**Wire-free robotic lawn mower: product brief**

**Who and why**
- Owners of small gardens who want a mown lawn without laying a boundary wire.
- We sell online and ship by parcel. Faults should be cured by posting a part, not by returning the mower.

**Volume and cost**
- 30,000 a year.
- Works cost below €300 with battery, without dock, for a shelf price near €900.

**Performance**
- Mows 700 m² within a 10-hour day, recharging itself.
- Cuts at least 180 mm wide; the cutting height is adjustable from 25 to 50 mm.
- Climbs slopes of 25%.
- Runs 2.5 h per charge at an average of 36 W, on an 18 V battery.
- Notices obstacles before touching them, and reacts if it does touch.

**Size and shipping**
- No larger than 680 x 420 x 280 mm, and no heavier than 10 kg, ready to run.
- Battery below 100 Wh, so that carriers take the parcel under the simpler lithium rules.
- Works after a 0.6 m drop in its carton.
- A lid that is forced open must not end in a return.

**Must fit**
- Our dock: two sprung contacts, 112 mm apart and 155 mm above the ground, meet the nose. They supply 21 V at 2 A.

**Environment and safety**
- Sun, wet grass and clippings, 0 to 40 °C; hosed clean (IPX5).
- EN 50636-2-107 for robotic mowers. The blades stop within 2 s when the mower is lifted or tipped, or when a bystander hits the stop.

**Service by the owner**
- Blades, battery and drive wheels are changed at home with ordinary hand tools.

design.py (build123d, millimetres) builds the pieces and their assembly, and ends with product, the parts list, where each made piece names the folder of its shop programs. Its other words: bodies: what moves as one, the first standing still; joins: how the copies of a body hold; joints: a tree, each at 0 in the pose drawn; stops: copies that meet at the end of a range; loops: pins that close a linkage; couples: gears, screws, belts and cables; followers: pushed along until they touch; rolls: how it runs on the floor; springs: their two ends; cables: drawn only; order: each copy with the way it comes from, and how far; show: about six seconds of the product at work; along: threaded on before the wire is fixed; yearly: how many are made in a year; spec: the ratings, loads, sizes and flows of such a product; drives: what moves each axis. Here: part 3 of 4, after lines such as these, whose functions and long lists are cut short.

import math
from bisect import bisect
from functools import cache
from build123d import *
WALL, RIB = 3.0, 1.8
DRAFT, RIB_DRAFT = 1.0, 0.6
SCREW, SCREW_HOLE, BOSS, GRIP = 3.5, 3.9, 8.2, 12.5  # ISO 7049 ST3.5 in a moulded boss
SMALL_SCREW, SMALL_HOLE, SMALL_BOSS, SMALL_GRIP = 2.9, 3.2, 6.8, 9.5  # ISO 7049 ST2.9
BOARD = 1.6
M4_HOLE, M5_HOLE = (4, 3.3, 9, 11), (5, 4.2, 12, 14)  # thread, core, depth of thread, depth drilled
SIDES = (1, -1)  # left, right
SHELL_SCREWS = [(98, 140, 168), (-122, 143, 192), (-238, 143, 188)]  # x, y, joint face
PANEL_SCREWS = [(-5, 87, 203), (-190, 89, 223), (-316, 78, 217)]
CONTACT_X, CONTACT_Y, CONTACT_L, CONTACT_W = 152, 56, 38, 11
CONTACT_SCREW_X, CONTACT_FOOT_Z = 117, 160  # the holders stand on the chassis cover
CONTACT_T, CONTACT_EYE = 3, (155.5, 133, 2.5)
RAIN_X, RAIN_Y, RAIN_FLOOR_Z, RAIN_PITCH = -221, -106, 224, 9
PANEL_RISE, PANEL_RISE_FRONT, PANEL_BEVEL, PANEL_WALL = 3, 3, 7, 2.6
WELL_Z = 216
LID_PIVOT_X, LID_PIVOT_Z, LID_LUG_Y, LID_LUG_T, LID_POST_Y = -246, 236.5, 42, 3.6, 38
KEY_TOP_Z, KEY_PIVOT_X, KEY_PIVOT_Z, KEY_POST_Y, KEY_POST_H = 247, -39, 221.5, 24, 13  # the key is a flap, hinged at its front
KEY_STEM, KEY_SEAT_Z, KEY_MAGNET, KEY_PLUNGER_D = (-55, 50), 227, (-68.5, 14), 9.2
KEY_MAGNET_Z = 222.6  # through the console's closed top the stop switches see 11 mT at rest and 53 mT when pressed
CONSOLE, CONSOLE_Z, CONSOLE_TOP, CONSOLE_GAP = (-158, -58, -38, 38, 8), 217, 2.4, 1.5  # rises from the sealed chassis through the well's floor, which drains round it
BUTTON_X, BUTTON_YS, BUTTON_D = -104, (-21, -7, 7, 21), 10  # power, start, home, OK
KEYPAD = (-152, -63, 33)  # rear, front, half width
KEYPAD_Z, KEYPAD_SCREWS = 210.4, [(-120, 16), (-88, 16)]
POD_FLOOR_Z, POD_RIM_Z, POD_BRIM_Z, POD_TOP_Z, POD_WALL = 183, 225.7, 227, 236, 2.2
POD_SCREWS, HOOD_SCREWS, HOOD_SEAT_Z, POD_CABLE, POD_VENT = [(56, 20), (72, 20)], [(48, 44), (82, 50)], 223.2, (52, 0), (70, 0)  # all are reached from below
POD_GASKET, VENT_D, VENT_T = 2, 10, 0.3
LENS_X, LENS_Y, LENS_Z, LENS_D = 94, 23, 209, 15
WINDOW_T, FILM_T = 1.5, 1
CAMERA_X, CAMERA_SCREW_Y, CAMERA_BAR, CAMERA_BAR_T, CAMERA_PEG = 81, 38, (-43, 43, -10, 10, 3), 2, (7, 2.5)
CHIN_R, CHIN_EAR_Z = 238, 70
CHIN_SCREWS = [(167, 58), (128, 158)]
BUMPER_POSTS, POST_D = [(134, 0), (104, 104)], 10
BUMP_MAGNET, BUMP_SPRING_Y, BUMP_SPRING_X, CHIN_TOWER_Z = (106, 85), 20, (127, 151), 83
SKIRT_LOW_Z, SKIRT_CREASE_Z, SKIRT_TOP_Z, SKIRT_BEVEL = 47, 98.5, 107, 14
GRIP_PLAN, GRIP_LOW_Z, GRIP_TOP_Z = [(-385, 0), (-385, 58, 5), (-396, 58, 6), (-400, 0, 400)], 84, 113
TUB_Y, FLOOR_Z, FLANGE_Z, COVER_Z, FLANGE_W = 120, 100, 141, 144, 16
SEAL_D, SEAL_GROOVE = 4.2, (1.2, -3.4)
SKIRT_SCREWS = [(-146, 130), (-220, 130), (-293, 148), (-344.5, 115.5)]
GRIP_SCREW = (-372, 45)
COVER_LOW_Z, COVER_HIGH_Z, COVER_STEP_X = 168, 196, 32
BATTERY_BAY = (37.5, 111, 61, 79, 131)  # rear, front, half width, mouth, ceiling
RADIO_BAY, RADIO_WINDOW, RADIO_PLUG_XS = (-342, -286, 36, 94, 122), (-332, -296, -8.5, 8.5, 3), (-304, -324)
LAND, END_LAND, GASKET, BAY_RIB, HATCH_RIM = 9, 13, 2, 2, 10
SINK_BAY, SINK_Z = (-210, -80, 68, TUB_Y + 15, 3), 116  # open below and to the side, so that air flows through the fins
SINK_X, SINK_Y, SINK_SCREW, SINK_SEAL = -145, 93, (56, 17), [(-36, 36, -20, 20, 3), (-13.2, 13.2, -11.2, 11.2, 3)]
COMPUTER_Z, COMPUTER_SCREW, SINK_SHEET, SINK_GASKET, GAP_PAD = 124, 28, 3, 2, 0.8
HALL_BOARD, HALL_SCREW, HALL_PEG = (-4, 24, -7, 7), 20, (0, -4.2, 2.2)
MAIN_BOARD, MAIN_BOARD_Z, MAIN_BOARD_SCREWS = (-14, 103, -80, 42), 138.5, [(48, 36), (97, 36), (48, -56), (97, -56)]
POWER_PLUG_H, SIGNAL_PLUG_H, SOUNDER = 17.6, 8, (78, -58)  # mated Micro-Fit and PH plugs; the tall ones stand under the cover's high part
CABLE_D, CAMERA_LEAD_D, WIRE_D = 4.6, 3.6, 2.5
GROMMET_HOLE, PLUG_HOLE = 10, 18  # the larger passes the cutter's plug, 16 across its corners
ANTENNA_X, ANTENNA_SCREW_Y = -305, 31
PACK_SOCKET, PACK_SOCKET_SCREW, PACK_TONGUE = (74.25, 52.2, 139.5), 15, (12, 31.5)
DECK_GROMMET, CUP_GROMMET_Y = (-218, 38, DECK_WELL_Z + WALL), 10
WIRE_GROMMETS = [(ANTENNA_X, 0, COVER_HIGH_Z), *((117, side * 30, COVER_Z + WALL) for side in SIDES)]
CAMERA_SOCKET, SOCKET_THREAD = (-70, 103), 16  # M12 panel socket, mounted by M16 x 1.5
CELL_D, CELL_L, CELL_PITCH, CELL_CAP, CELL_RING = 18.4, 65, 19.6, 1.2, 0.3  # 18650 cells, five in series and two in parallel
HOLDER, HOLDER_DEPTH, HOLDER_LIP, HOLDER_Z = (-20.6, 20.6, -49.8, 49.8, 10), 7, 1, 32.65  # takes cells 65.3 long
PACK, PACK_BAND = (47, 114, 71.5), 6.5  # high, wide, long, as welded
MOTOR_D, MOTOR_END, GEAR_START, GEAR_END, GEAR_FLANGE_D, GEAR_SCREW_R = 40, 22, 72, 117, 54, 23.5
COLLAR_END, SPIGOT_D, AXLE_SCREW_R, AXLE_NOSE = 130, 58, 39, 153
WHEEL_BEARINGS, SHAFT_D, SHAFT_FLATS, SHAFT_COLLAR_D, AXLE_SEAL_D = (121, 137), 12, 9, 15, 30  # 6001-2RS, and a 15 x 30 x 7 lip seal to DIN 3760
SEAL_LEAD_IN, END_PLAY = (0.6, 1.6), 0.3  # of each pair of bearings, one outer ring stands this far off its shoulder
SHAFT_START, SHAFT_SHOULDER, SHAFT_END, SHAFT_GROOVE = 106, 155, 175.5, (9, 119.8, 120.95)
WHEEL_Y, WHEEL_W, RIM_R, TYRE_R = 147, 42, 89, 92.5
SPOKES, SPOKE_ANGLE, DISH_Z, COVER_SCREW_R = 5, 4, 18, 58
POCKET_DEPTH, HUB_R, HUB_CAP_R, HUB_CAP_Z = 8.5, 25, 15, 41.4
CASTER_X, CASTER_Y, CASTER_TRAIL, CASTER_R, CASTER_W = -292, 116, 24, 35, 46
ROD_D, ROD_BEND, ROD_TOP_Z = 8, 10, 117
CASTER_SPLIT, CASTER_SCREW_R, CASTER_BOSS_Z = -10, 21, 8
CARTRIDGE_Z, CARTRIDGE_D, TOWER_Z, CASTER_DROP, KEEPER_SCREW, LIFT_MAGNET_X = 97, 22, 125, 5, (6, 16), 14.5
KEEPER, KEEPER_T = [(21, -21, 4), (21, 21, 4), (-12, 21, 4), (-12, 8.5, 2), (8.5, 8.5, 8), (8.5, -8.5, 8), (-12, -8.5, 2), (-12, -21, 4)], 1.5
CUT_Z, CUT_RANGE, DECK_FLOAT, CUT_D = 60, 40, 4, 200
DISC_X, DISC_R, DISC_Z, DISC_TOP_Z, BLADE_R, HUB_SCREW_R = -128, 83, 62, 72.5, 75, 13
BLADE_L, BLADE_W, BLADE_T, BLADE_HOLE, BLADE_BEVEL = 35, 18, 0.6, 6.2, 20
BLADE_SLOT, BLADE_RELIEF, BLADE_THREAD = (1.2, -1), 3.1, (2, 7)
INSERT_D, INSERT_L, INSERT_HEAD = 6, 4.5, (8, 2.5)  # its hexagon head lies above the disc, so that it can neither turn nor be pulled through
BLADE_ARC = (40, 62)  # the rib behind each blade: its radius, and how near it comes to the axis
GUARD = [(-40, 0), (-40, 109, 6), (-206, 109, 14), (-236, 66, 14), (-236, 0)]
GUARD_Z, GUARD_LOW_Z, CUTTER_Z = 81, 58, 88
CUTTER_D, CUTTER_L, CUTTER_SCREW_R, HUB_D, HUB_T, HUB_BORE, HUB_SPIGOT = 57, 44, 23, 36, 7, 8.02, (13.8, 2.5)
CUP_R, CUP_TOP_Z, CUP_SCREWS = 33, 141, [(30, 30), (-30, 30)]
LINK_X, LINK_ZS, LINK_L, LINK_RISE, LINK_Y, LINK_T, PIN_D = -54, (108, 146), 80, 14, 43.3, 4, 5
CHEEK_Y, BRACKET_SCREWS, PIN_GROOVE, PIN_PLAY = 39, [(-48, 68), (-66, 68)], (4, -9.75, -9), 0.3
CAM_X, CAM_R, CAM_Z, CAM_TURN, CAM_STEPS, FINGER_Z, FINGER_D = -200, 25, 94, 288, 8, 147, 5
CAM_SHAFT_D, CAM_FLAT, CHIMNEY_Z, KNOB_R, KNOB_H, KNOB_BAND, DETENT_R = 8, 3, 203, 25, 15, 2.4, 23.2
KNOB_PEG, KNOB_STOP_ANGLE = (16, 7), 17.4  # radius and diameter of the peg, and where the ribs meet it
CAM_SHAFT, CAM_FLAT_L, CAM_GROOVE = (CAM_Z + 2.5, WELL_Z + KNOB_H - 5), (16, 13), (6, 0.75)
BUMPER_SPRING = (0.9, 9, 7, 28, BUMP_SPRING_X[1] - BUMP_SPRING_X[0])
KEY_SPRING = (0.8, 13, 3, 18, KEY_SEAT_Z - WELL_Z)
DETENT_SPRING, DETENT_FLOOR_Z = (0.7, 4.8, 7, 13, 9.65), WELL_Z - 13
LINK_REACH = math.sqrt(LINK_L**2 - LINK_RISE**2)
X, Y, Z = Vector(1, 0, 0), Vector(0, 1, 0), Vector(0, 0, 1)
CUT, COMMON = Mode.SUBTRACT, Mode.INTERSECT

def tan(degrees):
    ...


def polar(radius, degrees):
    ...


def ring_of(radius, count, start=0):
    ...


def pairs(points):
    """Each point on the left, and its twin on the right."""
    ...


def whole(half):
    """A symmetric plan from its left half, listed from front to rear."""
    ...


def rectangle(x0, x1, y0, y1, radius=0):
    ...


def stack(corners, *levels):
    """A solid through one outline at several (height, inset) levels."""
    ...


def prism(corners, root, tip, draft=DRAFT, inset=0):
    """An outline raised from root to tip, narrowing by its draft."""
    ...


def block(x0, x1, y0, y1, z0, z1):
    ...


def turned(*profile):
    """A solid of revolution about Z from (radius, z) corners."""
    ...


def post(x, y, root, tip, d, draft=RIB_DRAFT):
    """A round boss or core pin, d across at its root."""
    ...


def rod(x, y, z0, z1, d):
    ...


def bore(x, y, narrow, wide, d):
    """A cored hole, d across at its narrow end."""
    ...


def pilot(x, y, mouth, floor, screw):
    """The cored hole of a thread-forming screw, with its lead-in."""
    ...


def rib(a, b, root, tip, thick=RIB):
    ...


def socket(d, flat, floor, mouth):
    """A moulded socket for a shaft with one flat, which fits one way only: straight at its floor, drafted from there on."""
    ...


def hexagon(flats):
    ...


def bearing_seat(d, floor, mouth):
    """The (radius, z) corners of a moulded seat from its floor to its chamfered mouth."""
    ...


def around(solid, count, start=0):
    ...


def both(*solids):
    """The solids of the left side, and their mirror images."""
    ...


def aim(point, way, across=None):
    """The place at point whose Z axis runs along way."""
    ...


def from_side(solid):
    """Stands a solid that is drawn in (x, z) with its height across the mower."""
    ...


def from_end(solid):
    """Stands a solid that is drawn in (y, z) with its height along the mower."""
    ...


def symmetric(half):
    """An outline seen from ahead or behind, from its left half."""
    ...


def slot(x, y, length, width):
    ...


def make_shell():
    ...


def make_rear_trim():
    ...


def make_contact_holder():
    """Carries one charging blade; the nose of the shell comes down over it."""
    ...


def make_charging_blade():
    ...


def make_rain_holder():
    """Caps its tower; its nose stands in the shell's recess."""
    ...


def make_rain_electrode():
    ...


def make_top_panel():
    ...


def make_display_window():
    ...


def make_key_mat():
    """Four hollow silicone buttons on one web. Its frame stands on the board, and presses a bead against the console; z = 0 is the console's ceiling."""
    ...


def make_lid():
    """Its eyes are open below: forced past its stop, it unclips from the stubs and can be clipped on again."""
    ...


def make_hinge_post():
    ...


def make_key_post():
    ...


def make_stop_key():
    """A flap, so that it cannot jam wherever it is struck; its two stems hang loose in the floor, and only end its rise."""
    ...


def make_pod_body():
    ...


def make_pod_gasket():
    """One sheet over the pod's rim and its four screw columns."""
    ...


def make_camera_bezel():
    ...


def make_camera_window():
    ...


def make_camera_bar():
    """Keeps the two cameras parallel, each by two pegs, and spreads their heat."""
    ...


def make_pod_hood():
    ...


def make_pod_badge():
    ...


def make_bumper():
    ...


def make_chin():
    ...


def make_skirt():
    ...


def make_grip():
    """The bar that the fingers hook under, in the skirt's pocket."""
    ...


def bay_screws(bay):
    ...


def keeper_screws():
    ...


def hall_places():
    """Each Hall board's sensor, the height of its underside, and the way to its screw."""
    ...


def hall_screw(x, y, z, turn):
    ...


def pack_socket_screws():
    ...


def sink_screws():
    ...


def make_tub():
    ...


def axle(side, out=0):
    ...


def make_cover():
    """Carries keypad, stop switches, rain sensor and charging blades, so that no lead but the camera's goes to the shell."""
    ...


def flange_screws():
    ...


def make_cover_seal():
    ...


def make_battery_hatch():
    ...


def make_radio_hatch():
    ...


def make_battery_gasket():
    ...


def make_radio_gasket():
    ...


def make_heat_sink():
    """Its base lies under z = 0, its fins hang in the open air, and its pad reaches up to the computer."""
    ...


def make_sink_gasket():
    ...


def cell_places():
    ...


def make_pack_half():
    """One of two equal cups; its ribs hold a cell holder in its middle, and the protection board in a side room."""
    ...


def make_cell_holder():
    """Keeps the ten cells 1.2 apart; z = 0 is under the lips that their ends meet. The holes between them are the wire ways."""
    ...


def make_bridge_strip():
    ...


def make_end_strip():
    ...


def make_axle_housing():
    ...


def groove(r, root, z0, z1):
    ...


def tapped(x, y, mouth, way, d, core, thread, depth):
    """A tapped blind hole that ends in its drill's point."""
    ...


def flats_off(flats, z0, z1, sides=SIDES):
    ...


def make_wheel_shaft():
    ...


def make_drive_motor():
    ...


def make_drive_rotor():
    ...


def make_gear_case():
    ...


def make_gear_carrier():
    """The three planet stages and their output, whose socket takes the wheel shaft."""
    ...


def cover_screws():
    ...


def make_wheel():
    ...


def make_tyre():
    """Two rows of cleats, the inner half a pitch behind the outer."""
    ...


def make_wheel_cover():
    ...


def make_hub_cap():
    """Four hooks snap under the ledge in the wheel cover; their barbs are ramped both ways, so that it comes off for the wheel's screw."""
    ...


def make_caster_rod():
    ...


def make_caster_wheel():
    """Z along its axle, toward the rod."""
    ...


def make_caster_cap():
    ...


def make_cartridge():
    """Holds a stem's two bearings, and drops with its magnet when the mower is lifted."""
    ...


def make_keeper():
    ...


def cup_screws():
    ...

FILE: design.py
def make_guard():
    plan, top = whole(GUARD), GUARD_Z + WALL
    with BuildPart() as guard:
        add(prism(plan, GUARD_LOW_Z, top))
        add(prism(plan, GUARD_LOW_Z - 1, GUARD_Z, DRAFT, WALL - 0.1), mode=CUT)
        add(under_guard(), mode=CUT)
        add(Pos(DISC_X, 0) * turned((0, GUARD_Z - 6.5), (30.4, GUARD_Z - 6.5), (30.6, GUARD_Z + 1), (30.1, top), (30, CUTTER_Z), (0, CUTTER_Z)))
        add(Pos(DISC_X, 0) * turned((0, 70), (28.3, 70), (27.6, CUTTER_Z - WALL), (10.4, CUTTER_Z - WALL), (10.3, CUTTER_Z - 6.5), *reversed(bearing_seat(16, CUTTER_Z - 1.5, CUTTER_Z - 6.5)), (4.6, CUTTER_Z - 1.5), (4.6, 95), (0, 95)), mode=CUT)
        add([rib((DISC_X + 42, y), (-44, y), top, top + DECK_FLOAT, 2.2) for y in (-22, 22)] + [rib((x, side * 48), (x, side * 104), top, top + DECK_FLOAT, 2.2) for x in (-90, -190) for side in SIDES])
        add([post(DISC_X + 20, side * 60, top, FLOOR_Z - DECK_FLOAT, 4.4) for side in SIDES])  # end the float
        holes = [rod(DISC_X + x, y, 80, 90, 4.4) for x, y in ring_of(CUTTER_SCREW_R, 4, 45)] + [rod(x, y, 75, 90, SCREW_HOLE) for x, y in cup_screws()]
        holes += [prism(rectangle(DISC_X + 25, DISC_X + 35, -3, 3), 70, GUARD_Z - 2)]  # for the set screw's key
        add(holes + [rod(x, y, 75, 90, 9) for x, y in (*pairs(BRACKET_SCREWS), (CAM_X, 0))], mode=CUT)
    return guard.part


def under_guard(lift=0.0):
    """The guard is open to the grass in front and behind."""
    edge = [(0, GUARD_Z - 3), (88, GUARD_Z - 3, 4), (98, GUARD_LOW_Z + 0.5), (200, GUARD_LOW_Z + 0.5), (200, 0)]
    return from_end(prism(symmetric(edge), -300, 20, 0, -lift))


def deck_pivots():
    return [(LINK_X - LINK_REACH, z + LINK_RISE) for z in LINK_ZS]


def pin_hole(x, z, side, start):
    return aim((x, 0, z), Y * side) * bore(0, 0, start, 50, PIN_D + 0.2)


def cheek_hole(x, z, side):
    """The pin is pressed in here, so that only the link's eye has play: the deck can pitch by 0.6 degrees."""
    return aim((x, 0, z), Y * side) * rod(0, 0, CHEEK_Y - 3, 50, PIN_D - 0.06)


def finger_hole():
    return from_end(rod(0, FINGER_Z, DISC_X - 25, DISC_X - 80, FINGER_D - 0.06))


def make_motor_cup():
    foot, (px, top_pivot) = GUARD_Z + WALL, deck_pivots()[1]
    with BuildPart() as cup:
        add(prism(rectangle(DISC_X - 37, DISC_X + 37, -CHEEK_Y - 2, CHEEK_Y + 2, 5), foot, foot + 3, 0))
        add(post(DISC_X, 0, foot, CUP_TOP_Z, 2 * CUP_R + 0.6))
        add(both(prism(rectangle(px - 10, px + 7, CHEEK_Y - 2.2, CHEEK_Y + 2, 1), foot + 1, top_pivot + 6.5, RIB_DRAFT), *(rib((px + dx, 28), (px + dx, CHEEK_Y), foot + 1, top, thick) for dx, top, thick in ((-7.4, top_pivot, 3.4), (5, 108, 2.2)))))
        add([post(x, y, foot + 1, foot + GRIP + 1, BOSS) for x, y in cup_screws()])
        add(stack(rectangle(DISC_X - 43, DISC_X - 22, -5.4, 5.4, 3), (foot, -0.7), (FINGER_Z + 3, 0), (FINGER_Z + 5, 2)))  # the finger's tower
        add(prism(rectangle(DISC_X - 41.4, DISC_X - 33.2, -3.7, 3.7, 1), foot - 1, FINGER_Z - 5, RIB_DRAFT), mode=CUT)
        add(post(DISC_X, 0, foot - 1, CUP_TOP_Z - WALL, 2 * (CUP_R - WALL) + 0.7), mode=CUT)
        holes = [pilot(x, y, foot, foot + GRIP - 1, SCREW) for x, y in cup_screws()] + [rod(DISC_X, CUP_GROMMET_Y, 135, 145, PLUG_HOLE), rod(DISC_X, 0, foot - 1, foot + 1.2, 2 * CUP_R - 1.8)]
        holes += [cheek_hole(x, z, side) for x, z in deck_pivots() for side in SIDES]
        add([*holes, finger_hole(), prism(rectangle(DISC_X - 29.5, DISC_X - 24, -3.2, 3.2, 1), CUP_TOP_Z - 4, FINGER_Z - 4.3)], mode=CUT)
    return cup.part


def make_link_bracket():
    with BuildPart() as bracket:
        add(prism(whole([(-33, 0), (-33, 56, 8), (-42, 75, 5), (-73, 75, 5), (-73, 58, 4), (-62, 49, 2), (-47, 47, 2), (-47, 0)]), FLOOR_Z - 3, FLOOR_Z, 0))
        add(both(prism(rectangle(LINK_X - 7, -37, CHEEK_Y - 2.2, CHEEK_Y + 1.8, 1), FLOOR_Z - 3, LINK_ZS[1] + 6.5, RIB_DRAFT)))
        add(rib((-39, -CHEEK_Y), (-39, CHEEK_Y), FLOOR_Z - 1, LINK_ZS[1] + 6.5, 3.2))
        add([rod(x, y, 90, 105, SCREW_HOLE) for x, y in pairs(BRACKET_SCREWS)] + [cheek_hole(LINK_X, z, side) for z in LINK_ZS for side in SIDES], mode=CUT)
    return bracket.part


def make_link():
    """Two arms and the plate between them; the origin is on its front pivot."""
    y0, y1 = LINK_Y - LINK_T / 2, LINK_Y + LINK_T / 2
    with BuildPart() as link:
        add(both(from_side(prism(rectangle(-LINK_L - 6, 6, -6, 6, 5.8), -y0, -y1, 0)) & stack(rectangle(-100, 20, y0, y1), (-7, 0.1), (0, 0), (7, 0.1))))
        add(block(-32, -13, -LINK_Y, LINK_Y, -1.4, 1.4))
        add([rib((x, -LINK_Y), (x, LINK_Y), 0, way * 5.5, 2.4) for x in (-31, -14) for way in SIDES])
        add([pin_hole(x, 0, side, LINK_Y - 3) for x in (0, -LINK_L) for side in SIDES], mode=CUT)
    return link.part


def link_pin_blank():
    return [(0, -11.3), (PIN_D / 2 - 0.4, -11.3), (PIN_D / 2, -10.9), (PIN_D / 2, 0), (4, 0), (4, 1.1), (3.6, 1.5), (0, 1.5)]


def make_link_pin():
    with BuildPart() as pin:
        add(turned(*link_pin_blank()))
        add(turned(*groove(PIN_D, *PIN_GROOVE)), mode=CUT)
    return pin.part


def cam_rim(turn):
    """The height of the cam's rim, that many degrees before its highest setting."""
    return FINGER_Z - FINGER_D / 2 * math.hypot(1, CUT_RANGE / math.radians(CAM_TURN) / (CAM_R - 3.3)) - CUT_RANGE * turn / CAM_TURN


def make_height_cam():
    """A cup whose rim is one turn of a helix."""
    first, last, top = -14, CAM_TURN + 18, FINGER_Z + 1
    helix = Edge.make_helix(CUT_RANGE * 360 / CAM_TURN, cam_rim(first - 4) - cam_rim(last + 4), CAM_R, (0, 0, cam_rim(last + 4))).rotate(Axis.Z, -last - 4)
    cutter = Face(Wire.make_polygon([(*polar(r, -last - 4), cam_rim(last + 4) + z) for r, z in ((18, 0), (29, 0), (29, 48), (18, 48))]))
    with BuildPart() as cam:
        add(turned((0, CAM_Z), (CAM_R + 0.5, CAM_Z), (CAM_R - 0.05, top), (CAM_R - 2.7, top), (CAM_R - 3.25, CAM_Z + 2.5), (0, CAM_Z + 2.5)))
        add(Solid.sweep(cutter, helix, is_frenet=True), mode=CUT)
        add(prism([polar(r, -t) for r, t in ((12, first), (34, first), (34, last), (12, last))], CAM_Z + 6, top + 1, -RIB_DRAFT), mode=CUT)
        add(post(0, 0, CAM_Z + 1, CAM_Z + 18, 13))
        add([socket(CAM_SHAFT_D + 0.1, CAM_FLAT + 0.05, CAM_SHAFT[0], CAM_Z + 20), rod(0, 0, CAM_Z - 1, CAM_Z + 3, 4.4)], mode=CUT)
    return cam.part


def cam_grooves():
    return COVER_HIGH_Z - 2 * WALL - 2.5, CHIMNEY_Z


def make_cam_shaft():
    r, (low, high), (root, width) = CAM_SHAFT_D / 2, CAM_SHAFT, CAM_GROOVE
    profile = [(r - 0.5, low), (r, low + 0.5), *(corner for z in cam_grooves() for corner in groove(r, root, z, z + width)), (r, high - 0.5), (r - 0.5, high)]
    with BuildPart() as shaft:
        add(turned((0, low), *profile, (0, high)))
        add(flats_off(2 * CAM_FLAT, low - 1, low + CAM_FLAT_L[0], [1]) + flats_off(2 * CAM_FLAT, high - CAM_FLAT_L[1], high + 1, [1]), mode=CUT)
        add([tapped(0, 0, low, 1, *M4_HOLE), tapped(0, 0, high, -1, *M4_HOLE)], mode=CUT)
    return shaft.part


def make_height_knob():
    """Its origin is on the well's floor."""
    top, seat, stops = KNOB_H + 1, KNOB_H - 5, (180 + KNOB_STOP_ANGLE, 540 - CAM_TURN - KNOB_STOP_ANGLE)
    with BuildPart() as knob:
        add(turned((0, top), (KNOB_R - 2, top), (KNOB_R - 0.4, top - 1.6), (KNOB_R, KNOB_BAND), (KNOB_R, 1), (KNOB_R - 3.6, 1), (KNOB_R - 3.8, top - WALL), (6.25, top - WALL), (6, -2.5), (0, -2.5)))
        add(around(post(KNOB_R + 1.2, 0, 4, top + 1, 5, -DRAFT), 18, 10), mode=CUT)
        add([*(rib(polar(12.5, a), polar(KNOB_R - 3, a), top - 1, 1.5, 2.6) for a in stops), rib(*(polar(KNOB_PEG[0], a) for a in stops), top - 1, 1.5, 2.2)])
        add([socket(CAM_SHAFT_D + 0.1, CAM_FLAT + 0.05, seat, -4), rod(0, 0, seat - 1, top, 4.4), bore(0, 0, seat + 2.5, top + 1, 8.2)], mode=CUT)
        add([Rot(Z=180 - step * CAM_TURN / CAM_STEPS) * from_end(prism([(-2.4, 0.6), (2.4, 0.6), (0, 2.1)], KNOB_R - 5, KNOB_R + 1, 0)) for step in range(CAM_STEPS + 1)], mode=CUT)
        add(prism([(10, -2), (KNOB_R - 4, 0), (10, 2)], top - 0.5, top + 1, 0), mode=CUT)  # the pointer
    return knob.part


def hub_profile():
    r, low = HUB_SPIGOT[0] / 2, DISC_TOP_Z - HUB_SPIGOT[1]
    return [(r - 0.5, low), (r, low + 0.5), (r, DISC_TOP_Z), (HUB_D / 2 - 0.4, DISC_TOP_Z), (HUB_D / 2, DISC_TOP_Z + 0.4), (HUB_D / 2, DISC_TOP_Z + HUB_T - 0.4), (HUB_D / 2 - 0.4, DISC_TOP_Z + HUB_T)]


def make_disc_hub():
    with BuildPart() as hub:
        add(turned((HUB_BORE / 2, DISC_TOP_Z - HUB_SPIGOT[1]), *hub_profile(), (HUB_BORE / 2, DISC_TOP_Z + HUB_T)))
        with PolarLocations(HUB_SCREW_R, 3, 60):
            add(rod(0, 0, 60, 90, 4), mode=CUT)
        add(from_end(rod(0, DISC_TOP_Z + HUB_T / 2, 0, 30, 4)), mode=CUT)
    return hub.part


def make_disc():
    wall, seat, (arc, near) = 2.5, CUT_Z + BLADE_T + 0.4, BLADE_ARC
    shield = Pos(near + arc, 0) * turned((arc - 1.8, DISC_Z + 1), (arc - 1.6, seat + 0.1), (arc - 0.2, seat + 0.1), (arc, DISC_Z + 1))
    with BuildPart() as disc:
        add(turned((7, DISC_TOP_Z), (32, DISC_TOP_Z), (56, DISC_Z + wall), (DISC_R - 3, DISC_Z + wall), (DISC_R - 2, DISC_Z + 6), (DISC_R - 0.2, DISC_Z + 6), (DISC_R, DISC_Z + 1), (DISC_R - 1, DISC_Z), (55.5, DISC_Z), (31.5, DISC_TOP_Z - wall), (7, DISC_TOP_Z - wall)))
        add(around(prism(rectangle(BLADE_R - 6.4, DISC_R - 1.4, -6.6, 6.6, 5), DISC_Z + 1, DISC_Z + 5.8), 3) + [post(x, y, DISC_Z + 1, seat, 11) for x, y in ring_of(BLADE_R, 3)])
        ribs = [shield, *(rib((near + 1 + arc - math.sqrt(arc**2 - y * y), y), (DISC_R, y), DISC_Z + 1, seat + 0.4, 1.4) for y in (-17, -11, 11, 17))]
        add([copy for solid in ribs for copy in around(solid & post(0, 0, DISC_Z + 2, CUT_Z, 2 * DISC_R - 3, 3), 3)])
        add(around(Pos(BLADE_R, 0) * (bore(0, 0, seat, seat + INSERT_L, INSERT_D - 0.06) + prism(hexagon(INSERT_HEAD[0] + 0.05), seat + INSERT_L, DISC_Z + 7, -RIB_DRAFT)), 3), mode=CUT)
        add([rod(x, y, 60, 80, 4.4) for x, y in ring_of(HUB_SCREW_R, 3, 60)], mode=CUT)
    return disc.part


def blade_plan():
    tip = CUT_D / 2 - BLADE_R - 0.4
    return whole([(tip, BLADE_W / 2), (tip - BLADE_L + 7, BLADE_W / 2), (tip - BLADE_L, 2)])


def make_blade():
    """Both long edges are ground, since the disc turns either way."""
    run = BLADE_T / tan(BLADE_BEVEL)
    with BuildPart() as blade:
        add(prism(blade_plan(), 0, BLADE_T, 0))
        add(both(from_end(prism([(BLADE_W / 2, 0), (BLADE_W / 2 + 1, 0), (BLADE_W / 2 + 1, 1), (BLADE_W / 2 - run / BLADE_T, 1)], -30, 30, 0))), mode=CUT)
        Hole(BLADE_HOLE / 2)
    return blade.part


def blade_screw_blank():
    shoulder, tip = BLADE_T + 0.4, BLADE_THREAD[1]
    return [(0, -2.2), (4, -2.2), (4.6, -1.6), (4.6, 0), (3, 0), (3, shoulder), (1.77, shoulder), (1.77, tip), (0, tip)]


def make_blade_screw():
    """M4, with a shoulder that leaves the blade free; z = 0 is under its head."""
    with BuildPart() as screw:
        add([turned(*blade_screw_blank()), rod(0, 0, *BLADE_THREAD, 4)])
        add(turned(*groove(2.5, BLADE_RELIEF, BLADE_T + 0.4, BLADE_THREAD[0])), mode=CUT)
        add(block(-6, 6, -BLADE_SLOT[0] / 2, BLADE_SLOT[0] / 2, -3, BLADE_SLOT[1]), mode=CUT)
    return screw.part


def make_cutter_motor():
    top = CUTTER_Z + CUTTER_L
    with BuildPart() as motor:
        add(turned((0, top), (CUTTER_D / 2 - 1, top), (CUTTER_D / 2, top - 1), (CUTTER_D / 2, CUTTER_Z), (11, CUTTER_Z), (11, CUTTER_Z + 7), (10, CUTTER_Z + 7), (10, CUTTER_Z + 9), (15, CUTTER_Z + 9), (15, top - 11), (10, top - 11), (10, top - 9), (11, top - 9), (11, top - 2), (5, top - 2), (5, top - 1.2), (0, top - 1.2)))
        add([rod(x, y, CUTTER_Z - 1, CUTTER_Z + 8, 4) for x, y in ring_of(CUTTER_SCREW_R, 4, 45)], mode=CUT)
    return motor.part


def make_cutter_rotor():
    top = CUTTER_Z + CUTTER_L
    with BuildPart() as rotor:
        add(turned((0, DISC_TOP_Z - 2), (3.5, DISC_TOP_Z - 2), (4, DISC_TOP_Z - 1.5), (4, CUTTER_Z + 10), (14.5, CUTTER_Z + 10), (14.5, top - 12), (4, top - 12), (4, top - 2), (0, top - 2)))
        add(block(3.5, 5, -5, 5, DISC_TOP_Z + 1.2, DISC_TOP_Z + HUB_T - 1.2), mode=CUT)  # a flat that ends short of the tip, so that the hub cannot slip off
    return rotor.part


# ---------------------------------------------------------------- boards, springs and bought parts
def bare_board(plan, screws, pegs=()):
    with BuildPart() as board:
        add(prism(plan, 0, BOARD, 0))
        add([rod(x, y, 0, BOARD, d) for x, y, d in (*((x, y, SMALL_HOLE) for x, y in screws), *pegs)], mode=CUT)
    return board.part


def make_main_board():
    return bare_board(rectangle(*MAIN_BOARD), MAIN_BOARD_SCREWS)


def make_keypad_board():
    return bare_board(rectangle(*KEYPAD[:2], -KEYPAD[2], KEYPAD[2]), pairs(KEYPAD_SCREWS))


def make_hall_board():
    """The origin is under its sensor, which a peg beside it locates."""
    return bare_board(rectangle(*HALL_BOARD), [(HALL_SCREW, 0)], [HALL_PEG])


def ring(bore, outside, width):
    with BuildPart() as part:
        with BuildSketch():
            Circle(outside / 2)
            Circle(bore / 2, mode=CUT)
        extrude(amount=width)
    return part.part


def coil(wire, outer, active, free, fitted):
    return ring(outer - 2 * wire, outer, fitted)


def make_bumper_spring():
    return coil(*BUMPER_SPRING)


def make_key_spring():
    return coil(*KEY_SPRING)


def make_detent_spring():
    return coil(*DETENT_SPRING)


def make_tapping_screw(d, length):
    head, high = {2.9: (5.5, 2.41), 3.5: (6.6, 2.9), 4.2: (8, 3.49)}[d]
    with BuildPart() as screw:
        add(turned((0, -length), (0.1 * d, -length), (d / 2, 0.8 * d - length), (d / 2, 0), (head / 2, 0), (head / 2, 0.58 * high), (0.33 * head, high), (0, high)))
        add([Rot(Z=turn) * block(-0.45 * d, 0.45 * d, -0.1 * d, 0.1 * d, 0.46 * high, high) for turn in (0, 90)], mode=CUT)
    return screw.part


def socket_screw(profile, key, depth):
    top = max(z for _, z in profile)
    with BuildPart() as screw:
        add(turned(*profile))
        with BuildSketch(Plane.XY.offset(top)):
            RegularPolygon(key / 2, 6, major_radius=False)
        extrude(amount=-depth, mode=CUT)
    return screw.part


def make_button_screw(length):
    return socket_screw([(0, -length), (2, -length), (2, 0), (3.8, 0), (3.8, 0.4), (3, 1.5), (1.7, 2.2), (0, 2.2)], 2.5, 1.3)


def make_caster_screw():
    """An M5 button head, wide enough to bear on the bearing's inner ring."""
    return socket_screw([(0, -10), (2.5, -10), (2.5, 0), (4.75, 0), (4.75, 0.5), (3.8, 1.9), (2.1, 2.75), (0, 2.75)], 3, 1.6)


def make_cap_screw():
    return socket_screw([(0, -12), (2.5, -12), (2.5, 0), (4.25, 0), (4.25, 5), (0, 5)], 4, 2.5)


def make_set_screw():
    return socket_screw([(0, -12), (1.55, -12), (2, -11.5), (2, 0), (0, 0)], 2, 3.9)


def make_insert():
    with BuildPart() as insert:
        add([rod(0, 0, 0, INSERT_L, INSERT_D), prism(hexagon(INSERT_HEAD[0]), INSERT_L, INSERT_L + INSERT_HEAD[1], 0)])
        add(rod(0, 0, 0, INSERT_L + INSERT_HEAD[1], 4), mode=CUT)
    return insert.part


def make_e_clip(groove, outside, thick):
    with BuildPart() as clip:
        add(ring(groove, outside, thick))
        add(block(0, outside, -0.4 * groove, 0.4 * groove, 0, thick), mode=CUT)
    return clip.part


def make_outer_ring(inner_ring, outside, width):
    """A ball bearing's outer ring, with its balls and its recessed seals."""
    r, seal = inner_ring / 2 + 0.05, (inner_ring + outside) / 4 + 0.3
    with BuildPart() as outer:
        add(turned((r, 0.2), (seal, 0.2), (seal, 0), (outside / 2, 0), (outside / 2, width), (seal, width), (seal, width - 0.2), (r, width - 0.2)))
    return outer.part


def make_lip_seal(shaft, outside, width):
    r, rim = shaft / 2, outside / 2
    with BuildPart() as seal:
        add(turned((rim, 0), (rim, width), (r + 0.6, width), (r, 1.5), (r + 1, 0.6), (r + 1.8, width - 1.4), (rim - 1.4, width - 1.4), (rim - 1.4, 0)))
    return seal.part


def make_o_ring(bore, cord):
    with BuildPart() as o_ring:
        Torus((bore + cord) / 2, cord / 2)
    return o_ring.part


def make_grommet(lead, hole=GROMMET_HOLE):
    """Slit, so that it goes round a lead whose plug has passed the hole. It grips both; z = 0 is under its flange."""
    r, grip = 1.09 * hole / 2, lead / 2 - 0.2
    with BuildPart() as grommet:
        add(turned((grip, 1.4), (r + 0.8, 1.4), (r + 1.4, 0), (r, 0), (r, -WALL), (r + 0.4, -WALL), (r - 0.8, -WALL - 1.4), (grip, -WALL - 1.4)))
    return grommet.part


def make_camera_socket():
    """z = 0 is under its flange, which has a sealing ring."""
    with BuildPart() as body:
        add([rod(0, 0, -10, 0, SOCKET_THREAD), prism(hexagon(20), 0, 4, 0), rod(0, 0, 4, 13, 15)])
        add(rod(0, 0, 5, 13, 12), mode=CUT)
    return body.part


def make_socket_nut():
    with BuildPart() as nut:
        add(prism(hexagon(19), -3, 0, 0))
        add(rod(0, 0, -3, 0, SOCKET_THREAD), mode=CUT)
    return nut.part


def make_camera_plug():
    with BuildPart() as body:
        add(turned((0, 6), (6, 6), (6, 13), (7.5, 13), (7.5, 22), (6, 23), (5.5, 34), (3, 42), (0, 42)))
    return body.part


def make_round(d, length):
    with BuildPart() as part:
        add(rod(0, 0, 0, length, d))
    return part.part


def make_ball():
    with BuildPart() as ball:
        Sphere(2.5)
    return ball.part


def make_cell():
    with BuildPart() as cell:
        add(turned((0, 0), (CELL_D / 2, 0), (CELL_D / 2, CELL_L - CELL_CAP), (3.3, CELL_L - CELL_CAP), (3.3, CELL_L), (0, CELL_L)))
    return cell.part


def make_protection_board():
    """Its tongue stands out of the pack, and plugs into the socket as the pack goes in."""
    half, tip = PACK_TONGUE[0] / 2, PACK_TONGUE[1]
    with BuildPart() as board:
        Box(36, 1.2, CELL_L)
        add(block(-13, 13, 0.6, 2.4, -16, 16))
        add(from_side(prism(whole([(tip, 0), (tip, half - 1.5), (tip - 2.5, half), (17, half), (17, 0)]), -0.6, 0.6, 0)))
    return board.part


def make_pack_socket():
    """z = 0 is under its ears."""
    low = BATTERY_BAY[4] - WALL - PACK_SOCKET[2]
    with BuildPart() as body:
        add([block(-9, 9, -3.5, 3.5, low, 2), prism(slot(0, 0, 2 * PACK_SOCKET_SCREW + 7, 7), 0, 2, 0)])
        add(stack(rectangle(-PACK_TONGUE[0] / 2 - 0.3, PACK_TONGUE[0] / 2 + 0.3, -0.6, 0.6), (low, -1), (low + 1.5, 0), (low + 7, 0)), mode=CUT)
        add([rod(side * PACK_SOCKET_SCREW, 0, 0, 2, SMALL_HOLE) for side in SIDES], mode=CUT)
    return body.part


def make_gap_pad():
    with BuildPart() as pad:
        add(block(-10, 10, -10, 10, 0, 1))
    return pad.part


def make_camera():
    """A sensor board, its holder and an M12 lens, along Z."""
    reach = LENS_X - CAMERA_X - 0.2
    with BuildPart() as camera:
        add([block(-9.5, 9.5, -9.5, 9.5, 0, BOARD), block(-8, 8, -8, 8, BOARD, 7), *(rod(side * CAMERA_PEG[0], 0, -CAMERA_BAR_T, 0, CAMERA_PEG[1]) for side in SIDES)])
        add(turned((0, 7), (6, 7), (6, 9), (LENS_D / 2, 9), (LENS_D / 2, reach), (5.5, reach), (4.5, reach - 1.2), (2.5, reach - 0.5), (0, reach - 0.3)))
    return camera.part


def make_computer():
    """The processor hangs under the board, on the heat sink's pad."""
    with BuildPart() as computer:
        add([block(-34, 34, -18, 18, 0, BOARD), block(-10, 10, -10, 10, -3, 0), block(-18, 10, -13, 13, BOARD, 4.5), block(13, 21, -16, 16, BOARD, 7)])
        with Locations(*((side * COMPUTER_SCREW, 0) for side in SIDES)):
            Hole(SMALL_HOLE / 2)
    return computer.part

def make_radio():
    """With its two plugs, which stand up through the window in the bay's ceiling."""
    x0, x1, half, mouth, ceiling = RADIO_BAY
    top, (data, aerial) = ceiling - WALL - BAY_RIB - mouth - 0.4, (x - (x0 + x1) / 2 for x in RADIO_PLUG_XS)
    with BuildPart() as radio:
        add(prism(rectangle((x0 - x1) / 2, (x1 - x0) / 2, -half, half, 4), 0, top, 0, 1))
        add([block(data - 2.5, data + 2.5, -5, 5, top, top + SIGNAL_PLUG_H), rod(aerial, 0, top, top + SIGNAL_PLUG_H, 5)])
    return radio.part


def make_antenna():
    with BuildPart() as antenna:
        add([prism(rectangle(-26, 26, -36, 36, 10), 0, 2, 0), prism(rectangle(-19, 19, -19, 19, 3), 2, 9, 0), prism(rectangle(-13, 13, -13, 13, 2), 9, 14, 0)])
        with Locations(*((0, side * ANTENNA_SCREW_Y) for side in SIDES)):
            Hole(SCREW_HOLE / 2)
    return antenna.part


# ---------------------------------------------------------------- where the pieces stand
def from_below(x, y, z):
    return aim((x, y, z), -Z)


def wheel_at(side, out=0):
    return axle(side, WHEEL_Y + out)


def stem_at(side, z=0):
    return Pos(CASTER_X, side * CASTER_Y, z)


def caster_at(side, out=0):
    return aim((CASTER_X - CASTER_TRAIL, side * CASTER_Y + out, CASTER_R), Y)


def pack_at():
    x0, x1, _, _, ceiling = BATTERY_BAY
    return aim(((x0 + x1) / 2, 0, ceiling - WALL - BAY_RIB - PACK[0] / 2), X, Z)


def cells_at():
    """Each cell's minus end; the pairs lie head to tail."""
    return [pack_at() * Pos(x, y) * Rot(X=180 * (k // 2 % 2)) * Pos(0, 0, -CELL_L / 2) for k, (x, y) in enumerate(cell_places())]


def pivot_places():
    """Each link pin's head: the four on the bracket, then the four on the deck."""
    return [aim((x, side * (LINK_Y + LINK_T / 2 + PIN_PLAY), z), Y * side) for x, z in (*((LINK_X, z) for z in LINK_ZS), *deck_pivots()) for side in SIDES]


def blade_places():
    return [Pos(DISC_X, 0, CUT_Z) * Rot(Z=120 * k) * Pos(BLADE_R, 0) for k in range(3)]


FLIP = Rot(X=180)
LINK_ANGLE = math.degrees(math.asin(LINK_RISE / LINK_L))
DETENT_BALL_Z = DETENT_FLOOR_Z + DETENT_SPRING[4] + 2.5
BUMP_SPRING_Z = CHIN_EAR_Z + BUMPER_SPRING[1] / 2 + 0.05
KEEPER_Z = CARTRIDGE_Z - CASTER_DROP - KEEPER_T
POST_END_Z = CHIN_EAR_Z - WALL - 0.5
CAMERA_SOCKET_AT = Pos(*CAMERA_SOCKET, COVER_Z + WALL)

if __name__ == "__main__":
    screw, small_screw, long_small_screw, button_screw = make_tapping_screw(SCREW, 13), make_tapping_screw(SMALL_SCREW, 9.5), make_tapping_screw(SMALL_SCREW, 13), make_button_screw(8)
    long_button_screw, nylon_washer, post_washer, pack_socket, gap_pad = make_button_screw(10), ring(4.3, 9, 0.8), ring(5.3, 20, 1.5), make_pack_socket(), make_gap_pad()
    post_screw, cap_screw, wide_washer, washer = make_tapping_screw(4.2, 13), make_cap_screw(), ring(5.3, 15, 1.2), ring(4.3, 9, 0.8)
    inner_6001, outer_6001, inner_688, outer_688 = ring(12, 17.1, 8), make_outer_ring(17.1, 28, 8), ring(8, 10.6, 5), make_outer_ring(10.6, 16, 5)
    shaft_clip, cam_clip, pin_clip, stop_ring = make_e_clip(9, 18.5, 1.1), make_e_clip(6, 12, 0.7), make_e_clip(4, 9, 0.7), ring(ROD_D + 0.06, 11, 4)
    magnet, cutter_grommet, wire_grommet, pod_grommet, insert = make_round(6, 3), make_grommet(CABLE_D, PLUG_HOLE), make_grommet(WIRE_D), make_grommet(CAMERA_LEAD_D), make_insert()
    cell, cell_holder, cell_ring, key_post, pod_gasket, vent = make_cell(), make_cell_holder(), ring(9.5, 18, CELL_RING), make_key_post(), make_pod_gasket(), make_round(VENT_D, VENT_T)
    camera, camera_socket, socket_nut, camera_plug, axle_spacer, caster_spacer = make_camera(), make_camera_socket(), make_socket_nut(), make_camera_plug(), ring(SHAFT_D + 0.1, 15, 8), ring(ROD_D + 0.06, 10, 19)
    axle_housing, wheel_shaft, axle_seal, axle_o_ring = make_axle_housing(), make_wheel_shaft(), make_lip_seal(SHAFT_COLLAR_D, AXLE_SEAL_D + 0.2, 7), make_o_ring(SPIGOT_D, 2)
    drive_motor, drive_rotor, gear_case, gear_carrier = make_drive_motor(), make_drive_rotor(), make_gear_case(), make_gear_carrier()
    wheel, tyre, wheel_cover, hub_cap = make_wheel(), make_tyre(), make_wheel_cover(), make_hub_cap()
    caster_rod, caster_wheel, caster_cap, caster_screw, cartridge, keeper = make_caster_rod(), make_caster_wheel(), make_caster_cap(), make_caster_screw(), make_cartridge(), make_keeper()
    link, link_pin, blade, blade_screw, hall_board = make_link(), make_link_pin(), make_blade(), make_blade_screw(), make_hall_board()
    contact_holder, charging_blade, electrode, hinge_post = make_contact_holder(), make_charging_blade(), make_rain_electrode(), make_hinge_post()
    pack_half, bridge_strip, end_strip, bumper_spring, key_spring = make_pack_half(), make_bridge_strip(), make_end_strip(), make_bumper_spring(), make_key_spring()
    shell, rear_trim, top_panel, lid, stop_key, key_mat, display_window = make_shell(), make_rear_trim(), make_top_panel(), make_lid(), make_stop_key(), make_key_mat(), make_display_window()
    pod_body, pod_hood, pod_badge, camera_bezel, camera_window, camera_bar = make_pod_body(), make_pod_hood(), make_pod_badge(), make_camera_bezel(), make_camera_window(), make_camera_bar()
    tub, cover, cover_seal, bumper, chin, skirt, grip, rain_holder = make_tub(), make_cover(), make_cover_seal(), make_bumper(), make_chin(), make_skirt(), make_grip(), make_rain_holder()
    battery_hatch, radio_hatch, battery_gasket, radio_gasket, heat_sink, sink_gasket = make_battery_hatch(), make_radio_hatch(), make_battery_gasket(), make_radio_gasket(), make_heat_sink(), make_sink_gasket()
    guard, motor_cup, link_bracket, disc, disc_hub, cutter_motor, cutter_rotor = make_guard(), make_motor_cup(), make_link_bracket(), make_disc(), make_disc_hub(), make_cutter_motor(), make_cutter_rotor()
    height_cam, cam_shaft, height_knob, detent_spring, ball, finger, set_screw = make_height_cam(), make_cam_shaft(), make_height_knob(), make_detent_spring(), make_ball(), make_round(FINGER_D, 30), make_set_screw()
    main_board, keypad_board, computer, radio, antenna, protection_board = make_main_board(), make_keypad_board(), make_computer(), make_radio(), make_antenna(), make_protection_board()
    cutter_seal, cup_o_ring, chimney_o_ring, stem_spacer = make_lip_seal(8, 16.2, 5), make_o_ring(60, 1.5), make_o_ring(14, 2), ring(ROD_D + 0.06, 10, 10)
    assembly = Compound(children=[
        Pos() * tub,  # Tub-1
        Pos() * cover,  # Cover-1
        Pos(0, 0, (FLANGE_Z + 0.1 + COVER_Z - SEAL_D) / 2) * cover_seal,  # Cover seal-1
        Pos(CAM_X, 0, COVER_HIGH_Z - 0.3) * chimney_o_ring,  # Chimney seal-1
        *[Pos(x, y, COVER_Z + WALL) * screw for x, y in flange_screws()],  # Cover screw
        Pos(*DECK_GROMMET) * cutter_grommet,  # Tub grommet-1
        *[Pos(x, y, z) * wire_grommet for x, y, z in WIRE_GROMMETS],  # Wire grommet
        Pos(*SOUNDER, COVER_LOW_Z - WALL - VENT_T) * vent,  # Cover vent-1
        CAMERA_SOCKET_AT * camera_socket,  # Camera socket-1
        CAMERA_SOCKET_AT * Pos(0, 0, -WALL) * socket_nut,  # Socket nut-1
        CAMERA_SOCKET_AT * camera_plug,  # Camera plug-1
        Pos(0, 0, MAIN_BOARD_Z) * main_board,  # Main board-1
        *[Pos(x, y, MAIN_BOARD_Z + BOARD) * small_screw for x, y in MAIN_BOARD_SCREWS],  # Main board screw
        *[Pos(x, y, z) * Rot(Z=turn) * hall_board for x, y, z, turn in hall_places()],  # Hall board
        *[Pos(*hall_screw(*place)) * Pos(0, 0, BOARD) * small_screw for place in hall_places()],  # Hall board screw
        Pos(SINK_X, SINK_Y, SINK_Z - SINK_GASKET) * heat_sink,  # Heat sink-1
        Pos(SINK_X, SINK_Y, SINK_Z - (SINK_GASKET + SINK_SHEET) / 2) * sink_gasket,  # Sink gasket-1
        *[from_below(x, y, SINK_Z - SINK_GASKET - 3) * screw for x, y in sink_screws()],  # Sink screw
        Pos(SINK_X, SINK_Y, COMPUTER_Z - GAP_PAD) * gap_pad,  # Thermal pad-1
        Pos(SINK_X, SINK_Y, COMPUTER_Z + 3) * computer,  # Vision computer-1
        *[Pos(SINK_X + side * COMPUTER_SCREW, SINK_Y, COMPUTER_Z + 3 + BOARD) * small_screw for side in SIDES],  # Computer screw
        Pos(ANTENNA_X, 0, COVER_HIGH_Z + 11) * antenna,  # Antenna-1
        *[Pos(ANTENNA_X, side * ANTENNA_SCREW_Y, COVER_HIGH_Z + 13) * screw for side in SIDES],  # Antenna screw
        Pos(sum(RADIO_BAY[:2]) / 2, 0, RADIO_BAY[3] + 0.4) * radio,  # Radio module-1
        Pos() * radio_hatch,  # Radio hatch-1
        Pos(0, 0, RADIO_BAY[3] - GASKET) * radio_gasket,  # Radio gasket-1
        *[from_below(x, y, RADIO_BAY[3] - GASKET - WALL) * screw for x, y in bay_screws(RADIO_BAY)],  # Radio hatch screw
        Pos() * battery_hatch,  # Battery hatch-1
        Pos(0, 0, BATTERY_BAY[3] - GASKET) * battery_gasket,  # Battery gasket-1
        *[from_below(x, y, BATTERY_BAY[3] - GASKET - WALL) * screw for x, y in bay_screws(BATTERY_BAY)],  # Battery hatch screw
        Pos(*PACK_SOCKET) * pack_socket,  # Battery socket-1
        *[Pos(x, y, PACK_SOCKET[2] + 2) * small_screw for x, y in pack_socket_screws()],  # Socket screw
        *[pack_at() * Rot(X=turn) * pack_half for turn in (0, 180)],  # Pack half
        *[pack_at() * Rot(X=turn) * Pos(0, 0, HOLDER_Z) * cell_holder for turn in (0, 180)],  # Cell holder
        *[place * cell for place in cells_at()],  # Cell
        *[place * Pos(0, 0, CELL_L - CELL_CAP) * cell_ring for place in cells_at()],  # Insulating ring
        *[pack_at() * Rot(X=turn) * Pos(0, y * CELL_PITCH, CELL_L / 2) * bridge_strip for turn in (0, 180) for y in (-1.5, 0.5)],  # Bridge strip
        *[pack_at() * Rot(X=turn) * Pos(0, 2 * CELL_PITCH, CELL_L / 2) * end_strip for turn in (0, 180)],  # End strip
        pack_at() * Rot(X=180) * Pos(0, PACK_SOCKET[1]) * protection_board,  # Protection board-1

        *[axle(side) * axle_housing for side in SIDES],  # Axle housing
        *[axle(side, COLLAR_END - 1.4) * axle_o_ring for side in SIDES],  # Axle O-ring
        *[axle(side, COLLAR_END + 3) * Pos(x, y) * screw for side in SIDES for x, y in ring_of(AXLE_SCREW_R, 4, 45)],  # Axle screw
        *[axle(side, out) * outer_6001 for side in SIDES for out in WHEEL_BEARINGS],  # Axle bearing outer
        *[axle(side, out) * inner_6001 for side in SIDES for out in WHEEL_BEARINGS],  # Axle bearing inner
        *[axle(side, WHEEL_BEARINGS[0] + 8) * axle_spacer for side in SIDES],  # Axle spacer
        *[axle(side, WHEEL_BEARINGS[1] + 8 + END_PLAY) * axle_seal for side in SIDES],  # Axle seal
        *[axle(side) * wheel_shaft for side in SIDES],  # Wheel shaft
        *[axle(side, SHAFT_GROOVE[1] + 0.03) * shaft_clip for side in SIDES],  # Shaft clip
        *[axle(side) * drive_motor for side in SIDES],  # Drive stator
        *[axle(side) * drive_rotor for side in SIDES],  # Drive rotor
        *[axle(side) * gear_case for side in SIDES],  # Gear case
        *[axle(side) * gear_carrier for side in SIDES],  # Planet carrier
        *[axle(side, GEAR_END - 3) * Pos(x, y) * FLIP * long_small_screw for side in SIDES for x, y in ring_of(GEAR_SCREW_R, 4, 45)],  # Gear screw
        *[wheel_at(side) * wheel for side in SIDES],  # Wheel
        *[wheel_at(side) * tyre for side in SIDES],  # Tyre
        *[wheel_at(side) * wheel_cover for side in SIDES],  # Wheel cover
        *[wheel_at(side, DISH_Z) * Pos(x, y) * FLIP * small_screw for side in SIDES for x, y in cover_screws()],  # Wheel cover screw
        *[axle(side, SHAFT_END + 0.5) * wide_washer for side in SIDES],  # Wheel washer
        *[axle(side, SHAFT_END + 1.7) * cap_screw for side in SIDES],  # Wheel screw
        *[wheel_at(side, HUB_CAP_Z) * hub_cap for side in SIDES],  # Hub cap

        *[stem_at(side) * cartridge for side in SIDES],  # Cartridge
        *[stem_at(side, TOWER_Z - 3.2) * Pos(LIFT_MAGNET_X, 0) * magnet for side in SIDES],  # Lift magnet
        *[stem_at(side, z) * outer_688 for side in SIDES for z in (CARTRIDGE_Z, ROD_TOP_Z - 5)],  # Stem bearing outer
        *[stem_at(side, z) * inner_688 for side in SIDES for z in (CARTRIDGE_Z, ROD_TOP_Z - 5)],  # Stem bearing inner
        *[stem_at(side) * caster_rod for side in SIDES],  # Caster rod
        *[stem_at(side, CARTRIDGE_Z - 4) * stop_ring for side in SIDES],  # Stem ring
        *[stem_at(side, CARTRIDGE_Z + 5) * stem_spacer for side in SIDES],  # Stem spacer
        *[stem_at(side, ROD_TOP_Z) * washer for side in SIDES],  # Stem washer
        *[stem_at(side, ROD_TOP_Z + 0.8) * button_screw for side in SIDES],  # Stem screw
        *[stem_at(side, KEEPER_Z) * keeper for side in SIDES],  # Keeper
        *[stem_at(side) * from_below(x, y, KEEPER_Z) * small_screw for side in SIDES for x, y in keeper_screws()],  # Keeper screw
        *[caster_at(side) * caster_wheel for side in SIDES],  # Caster wheel
        *[caster_at(side) * caster_cap for side in SIDES],  # Caster cap
        *[caster_at(side, CASTER_BOSS_Z - 2.2) * Pos(x, y) * FLIP * small_screw for side in SIDES for x, y in ring_of(CASTER_SCREW_R, 3)],  # Caster cap screw
        *[caster_at(side, out) * outer_688 for side in SIDES for out in (-12, 12)],  # Caster bearing outer
        *[caster_at(side, out) * inner_688 for side in SIDES for out in (-12, 12)],  # Caster bearing inner
        *[caster_at(side, -7) * caster_spacer for side in SIDES],  # Caster spacer
        *[caster_at(side, 17) * stop_ring for side in SIDES],  # Caster ring
        *[caster_at(side, -12) * FLIP * caster_screw for side in SIDES],  # Caster screw

        Pos() * link_bracket,  # Link bracket-1
        *[from_below(x, y, FLOOR_Z - 3) * screw for x, y in pairs(BRACKET_SCREWS)],  # Bracket screw
        *[Pos(LINK_X, 0, z) * Rot(Y=LINK_ANGLE) * link for z in LINK_ZS],  # Link
        *[place * link_pin for place in pivot_places()],  # Link pin
        *[place * Pos(0, 0, PIN_GROOVE[1] + 0.03) * Rot(Z=-90) * pin_clip for place in pivot_places()],  # Pin clip
        Pos() * guard,  # Guard-1
        Pos() * motor_cup,  # Motor cup-1
        Pos(DISC_X, 0, GUARD_Z + WALL + 0.6) * cup_o_ring,  # Cup seal-1
        *[from_below(x, y, GUARD_Z) * screw for x, y in cup_screws()],  # Cup screw
        from_below(DISC_X, CUP_GROMMET_Y, CUP_TOP_Z - WALL) * cutter_grommet,  # Cup grommet-1
        aim((DISC_X - 25, 0, FINGER_Z), -X) * finger,  # Finger-1
        Pos(DISC_X, 0) * cutter_motor,  # Cutter stator-1
        Pos(DISC_X, 0) * cutter_rotor,  # Cutter rotor-1
        *[from_below(DISC_X + x, y, CUTTER_Z - WALL) * nylon_washer for x, y in ring_of(CUTTER_SCREW_R, 4, 45)],  # Cutter washer
        *[from_below(DISC_X + x, y, CUTTER_Z - WALL - 0.8) * long_button_screw for x, y in ring_of(CUTTER_SCREW_R, 4, 45)],  # Cutter screw
        from_below(DISC_X, 0, CUTTER_Z - 1.5) * cutter_seal,  # Cutter seal-1
        Pos(DISC_X, 0) * disc_hub,  # Disc hub-1
        aim((DISC_X + 15.5, 0, DISC_TOP_Z + HUB_T / 2), X) * set_screw,  # Hub set screw-1
        Pos(DISC_X, 0) * disc,  # Disc-1
        *[from_below(DISC_X + x, y, DISC_TOP_Z - 2.5) * button_screw for x, y in ring_of(HUB_SCREW_R, 3, 60)],  # Disc screw
        *[place * Pos(0, 0, BLADE_T + 0.4) * insert for place in blade_places()],  # Blade insert
        *[place * blade for place in blade_places()],  # Blade
        *[place * blade_screw for place in blade_places()],  # Blade screw
        Pos(CAM_X, 0) * height_cam,  # Height cam-1
        Pos(CAM_X, 0) * cam_shaft,  # Cam shaft-1
        *[Pos(CAM_X, 0, z + 0.02) * cam_clip for z in cam_grooves()],  # Cam clip
        from_below(CAM_X, 0, CAM_Z) * button_screw,  # Cam screw-1
        Pos(CAM_X, 0, WELL_Z) * height_knob,  # Height knob-1
        Pos(CAM_X, 0, CAM_SHAFT[1] + 2.5) * button_screw,  # Knob screw-1
        Pos(CAM_X - DETENT_R, 0, DETENT_FLOOR_Z) * detent_spring,  # Detent spring-1
        Pos(CAM_X - DETENT_R, 0, DETENT_BALL_Z) * ball,  # Detent ball-1

        Pos() * shell,  # Shell-1
        *[from_below(x, y, z - WALL) * screw for x, y, z in pairs(SHELL_SCREWS)],  # Shell screw
        Pos() * rear_trim,  # Rear trim-1
        *[Pos(0, side * CONTACT_Y) * contact_holder for side in SIDES],  # Contact holder
        *[Pos(0, side * CONTACT_Y + CONTACT_T / 2) * Rot(X=90) * charging_blade for side in SIDES],  # Charging blade
        *[Pos(CONTACT_SCREW_X, side * CONTACT_Y, CONTACT_FOOT_Z) * screw for side in SIDES],  # Contact screw
        Pos(RAIN_X, RAIN_Y, RAIN_FLOOR_Z) * rain_holder,  # Rain holder-1
        *[Pos(RAIN_X + side * RAIN_PITCH / 2, RAIN_Y, RAIN_FLOOR_Z + 0.5) * electrode for side in SIDES],  # Rain electrode
        Pos() * top_panel,  # Top panel-1
        *[from_below(x, y, z - WALL) * screw for x, y, z in pairs(PANEL_SCREWS)],  # Panel screw
        Pos(0, 0, CONSOLE_Z - FILM_T) * display_window,  # Display window-1
        Pos(BUTTON_X, 0, CONSOLE_Z - CONSOLE_TOP) * key_mat,  # Key mat-1
        Pos(0, 0, KEYPAD_Z) * keypad_board,  # Keypad board-1
        *[from_below(x, y, KEYPAD_Z) * small_screw for x, y in pairs(KEYPAD_SCREWS)],  # Keypad screw
        Pos() * lid,  # Lid-1
        *[Pos(LID_PIVOT_X, side * LID_POST_Y, WELL_Z) * Rot(Z=90 - side * 90) * hinge_post for side in SIDES],  # Hinge post
        *[from_below(LID_PIVOT_X, side * LID_POST_Y, WELL_Z - WALL) * long_small_screw for side in SIDES],  # Hinge screw
        Pos() * stop_key,  # Stop key-1
        *[Pos(KEY_PIVOT_X, side * KEY_POST_Y, WELL_Z) * Rot(Z=90 - side * 90) * key_post for side in SIDES],  # Key post
        *[from_below(KEY_PIVOT_X, side * KEY_POST_Y, WELL_Z - WALL) * long_small_screw for side in SIDES],  # Key post screw
        *[Pos(x, y, WELL_Z) * key_spring for x, y in pairs([KEY_STEM])],  # Key spring
        *[Pos(x, y, KEY_MAGNET_Z) * magnet for x, y in pairs([KEY_MAGNET])],  # Key magnet
        *[from_below(x, y, WELL_Z - WALL) * wide_washer for x, y in pairs([KEY_STEM])],  # Key washer
        *[from_below(x, y, WELL_Z - WALL - 1.2) * screw for x, y in pairs([KEY_STEM])],  # Key screw
        Pos() * pod_body,  # Pod body-1
        *[from_below(x, y, POD_FLOOR_Z - PANEL_WALL) * screw for x, y in pairs(POD_SCREWS)],  # Pod screw
        Pos(*POD_CABLE, POD_FLOOR_Z + WALL) * pod_grommet,  # Pod grommet-1
        Pos(*POD_VENT, POD_FLOOR_Z + POD_WALL) * vent,  # Pod vent-1
        Pos(0, 0, (POD_RIM_Z + POD_BRIM_Z - POD_GASKET) / 2) * pod_gasket,  # Pod gasket-1
        Pos() * camera_bezel,  # Camera bezel-1
        aim((LENS_X, 0, 0), X) * camera_window,  # Camera window-1
        aim((CAMERA_X - CAMERA_BAR_T, 0, LENS_Z), X) * camera_bar,  # Camera bar-1
        *[aim((CAMERA_X, side * LENS_Y, LENS_Z), X) * camera for side in SIDES],  # Camera
        *[aim((CAMERA_X - CAMERA_BAR_T, side * CAMERA_SCREW_Y, LENS_Z), -X) * small_screw for side in SIDES],  # Camera screw
        Pos() * pod_hood,  # Pod hood-1
        *[from_below(x, y, HOOD_SEAT_Z) * small_screw for x, y in pairs(HOOD_SCREWS)],  # Hood screw
        Pos(0, 0, POD_TOP_Z - 0.7) * pod_badge,  # Pod badge-1
        Pos() * skirt,  # Skirt-1
        *[from_below(x, y, SKIRT_TOP_Z - WALL) * screw for x, y in pairs(SKIRT_SCREWS)],  # Skirt screw
        Pos() * grip,  # Grip-1
        *[from_below(x, y, GRIP_TOP_Z - 3) * screw for x, y in pairs([GRIP_SCREW])],  # Grip screw
        Pos() * bumper,  # Bumper-1
        Pos() * chin,  # Chin-1
        *[from_below(x, y, CHIN_TOWER_Z - WALL) * screw for x, y in pairs(CHIN_SCREWS)],  # Chin screw
        *[Pos(x, y, FLOOR_Z - 5) * magnet for x, y in pairs([BUMP_MAGNET])],  # Bumper magnet
        *[aim((BUMP_SPRING_X[0], side * BUMP_SPRING_Y, BUMP_SPRING_Z), X) * bumper_spring for side in SIDES],  # Bumper spring
        *[from_below(x, y, POST_END_Z) * post_washer for x, y in pairs(BUMPER_POSTS)],  # Post washer
        *[from_below(x, y, POST_END_Z - 1.5) * post_screw for x, y in pairs(BUMPER_POSTS)],  # Post screw
    ])


# ---------------------------------------------------------------- the product
SILVER, GREY, DARK, BLACK = "#b9bbbd paint", "#55575a plastic", "#3b3d40 plastic", "#18191a plastic"
GEAR_MOTOR = "brushless motor 18 V 25 W with Hall sensors and planetary gearbox 64:1"
CUTTER = "brushless motor 18 V 60 W with Hall sensors, 57 x 44, on two 608 bearings"


def made(material, finish, *names):
    return {name: {"folder": name.lower().replace(" ", "_"), "material": material, "finish": finish} for name in names}


def bought(what, *names, **words):
    return {name: {"bought": what, **words} for name in names}


def rubber(what, grams, *names):
    return bought(what, *names, material="rubber NBR", finish="black rubber", grams=grams)
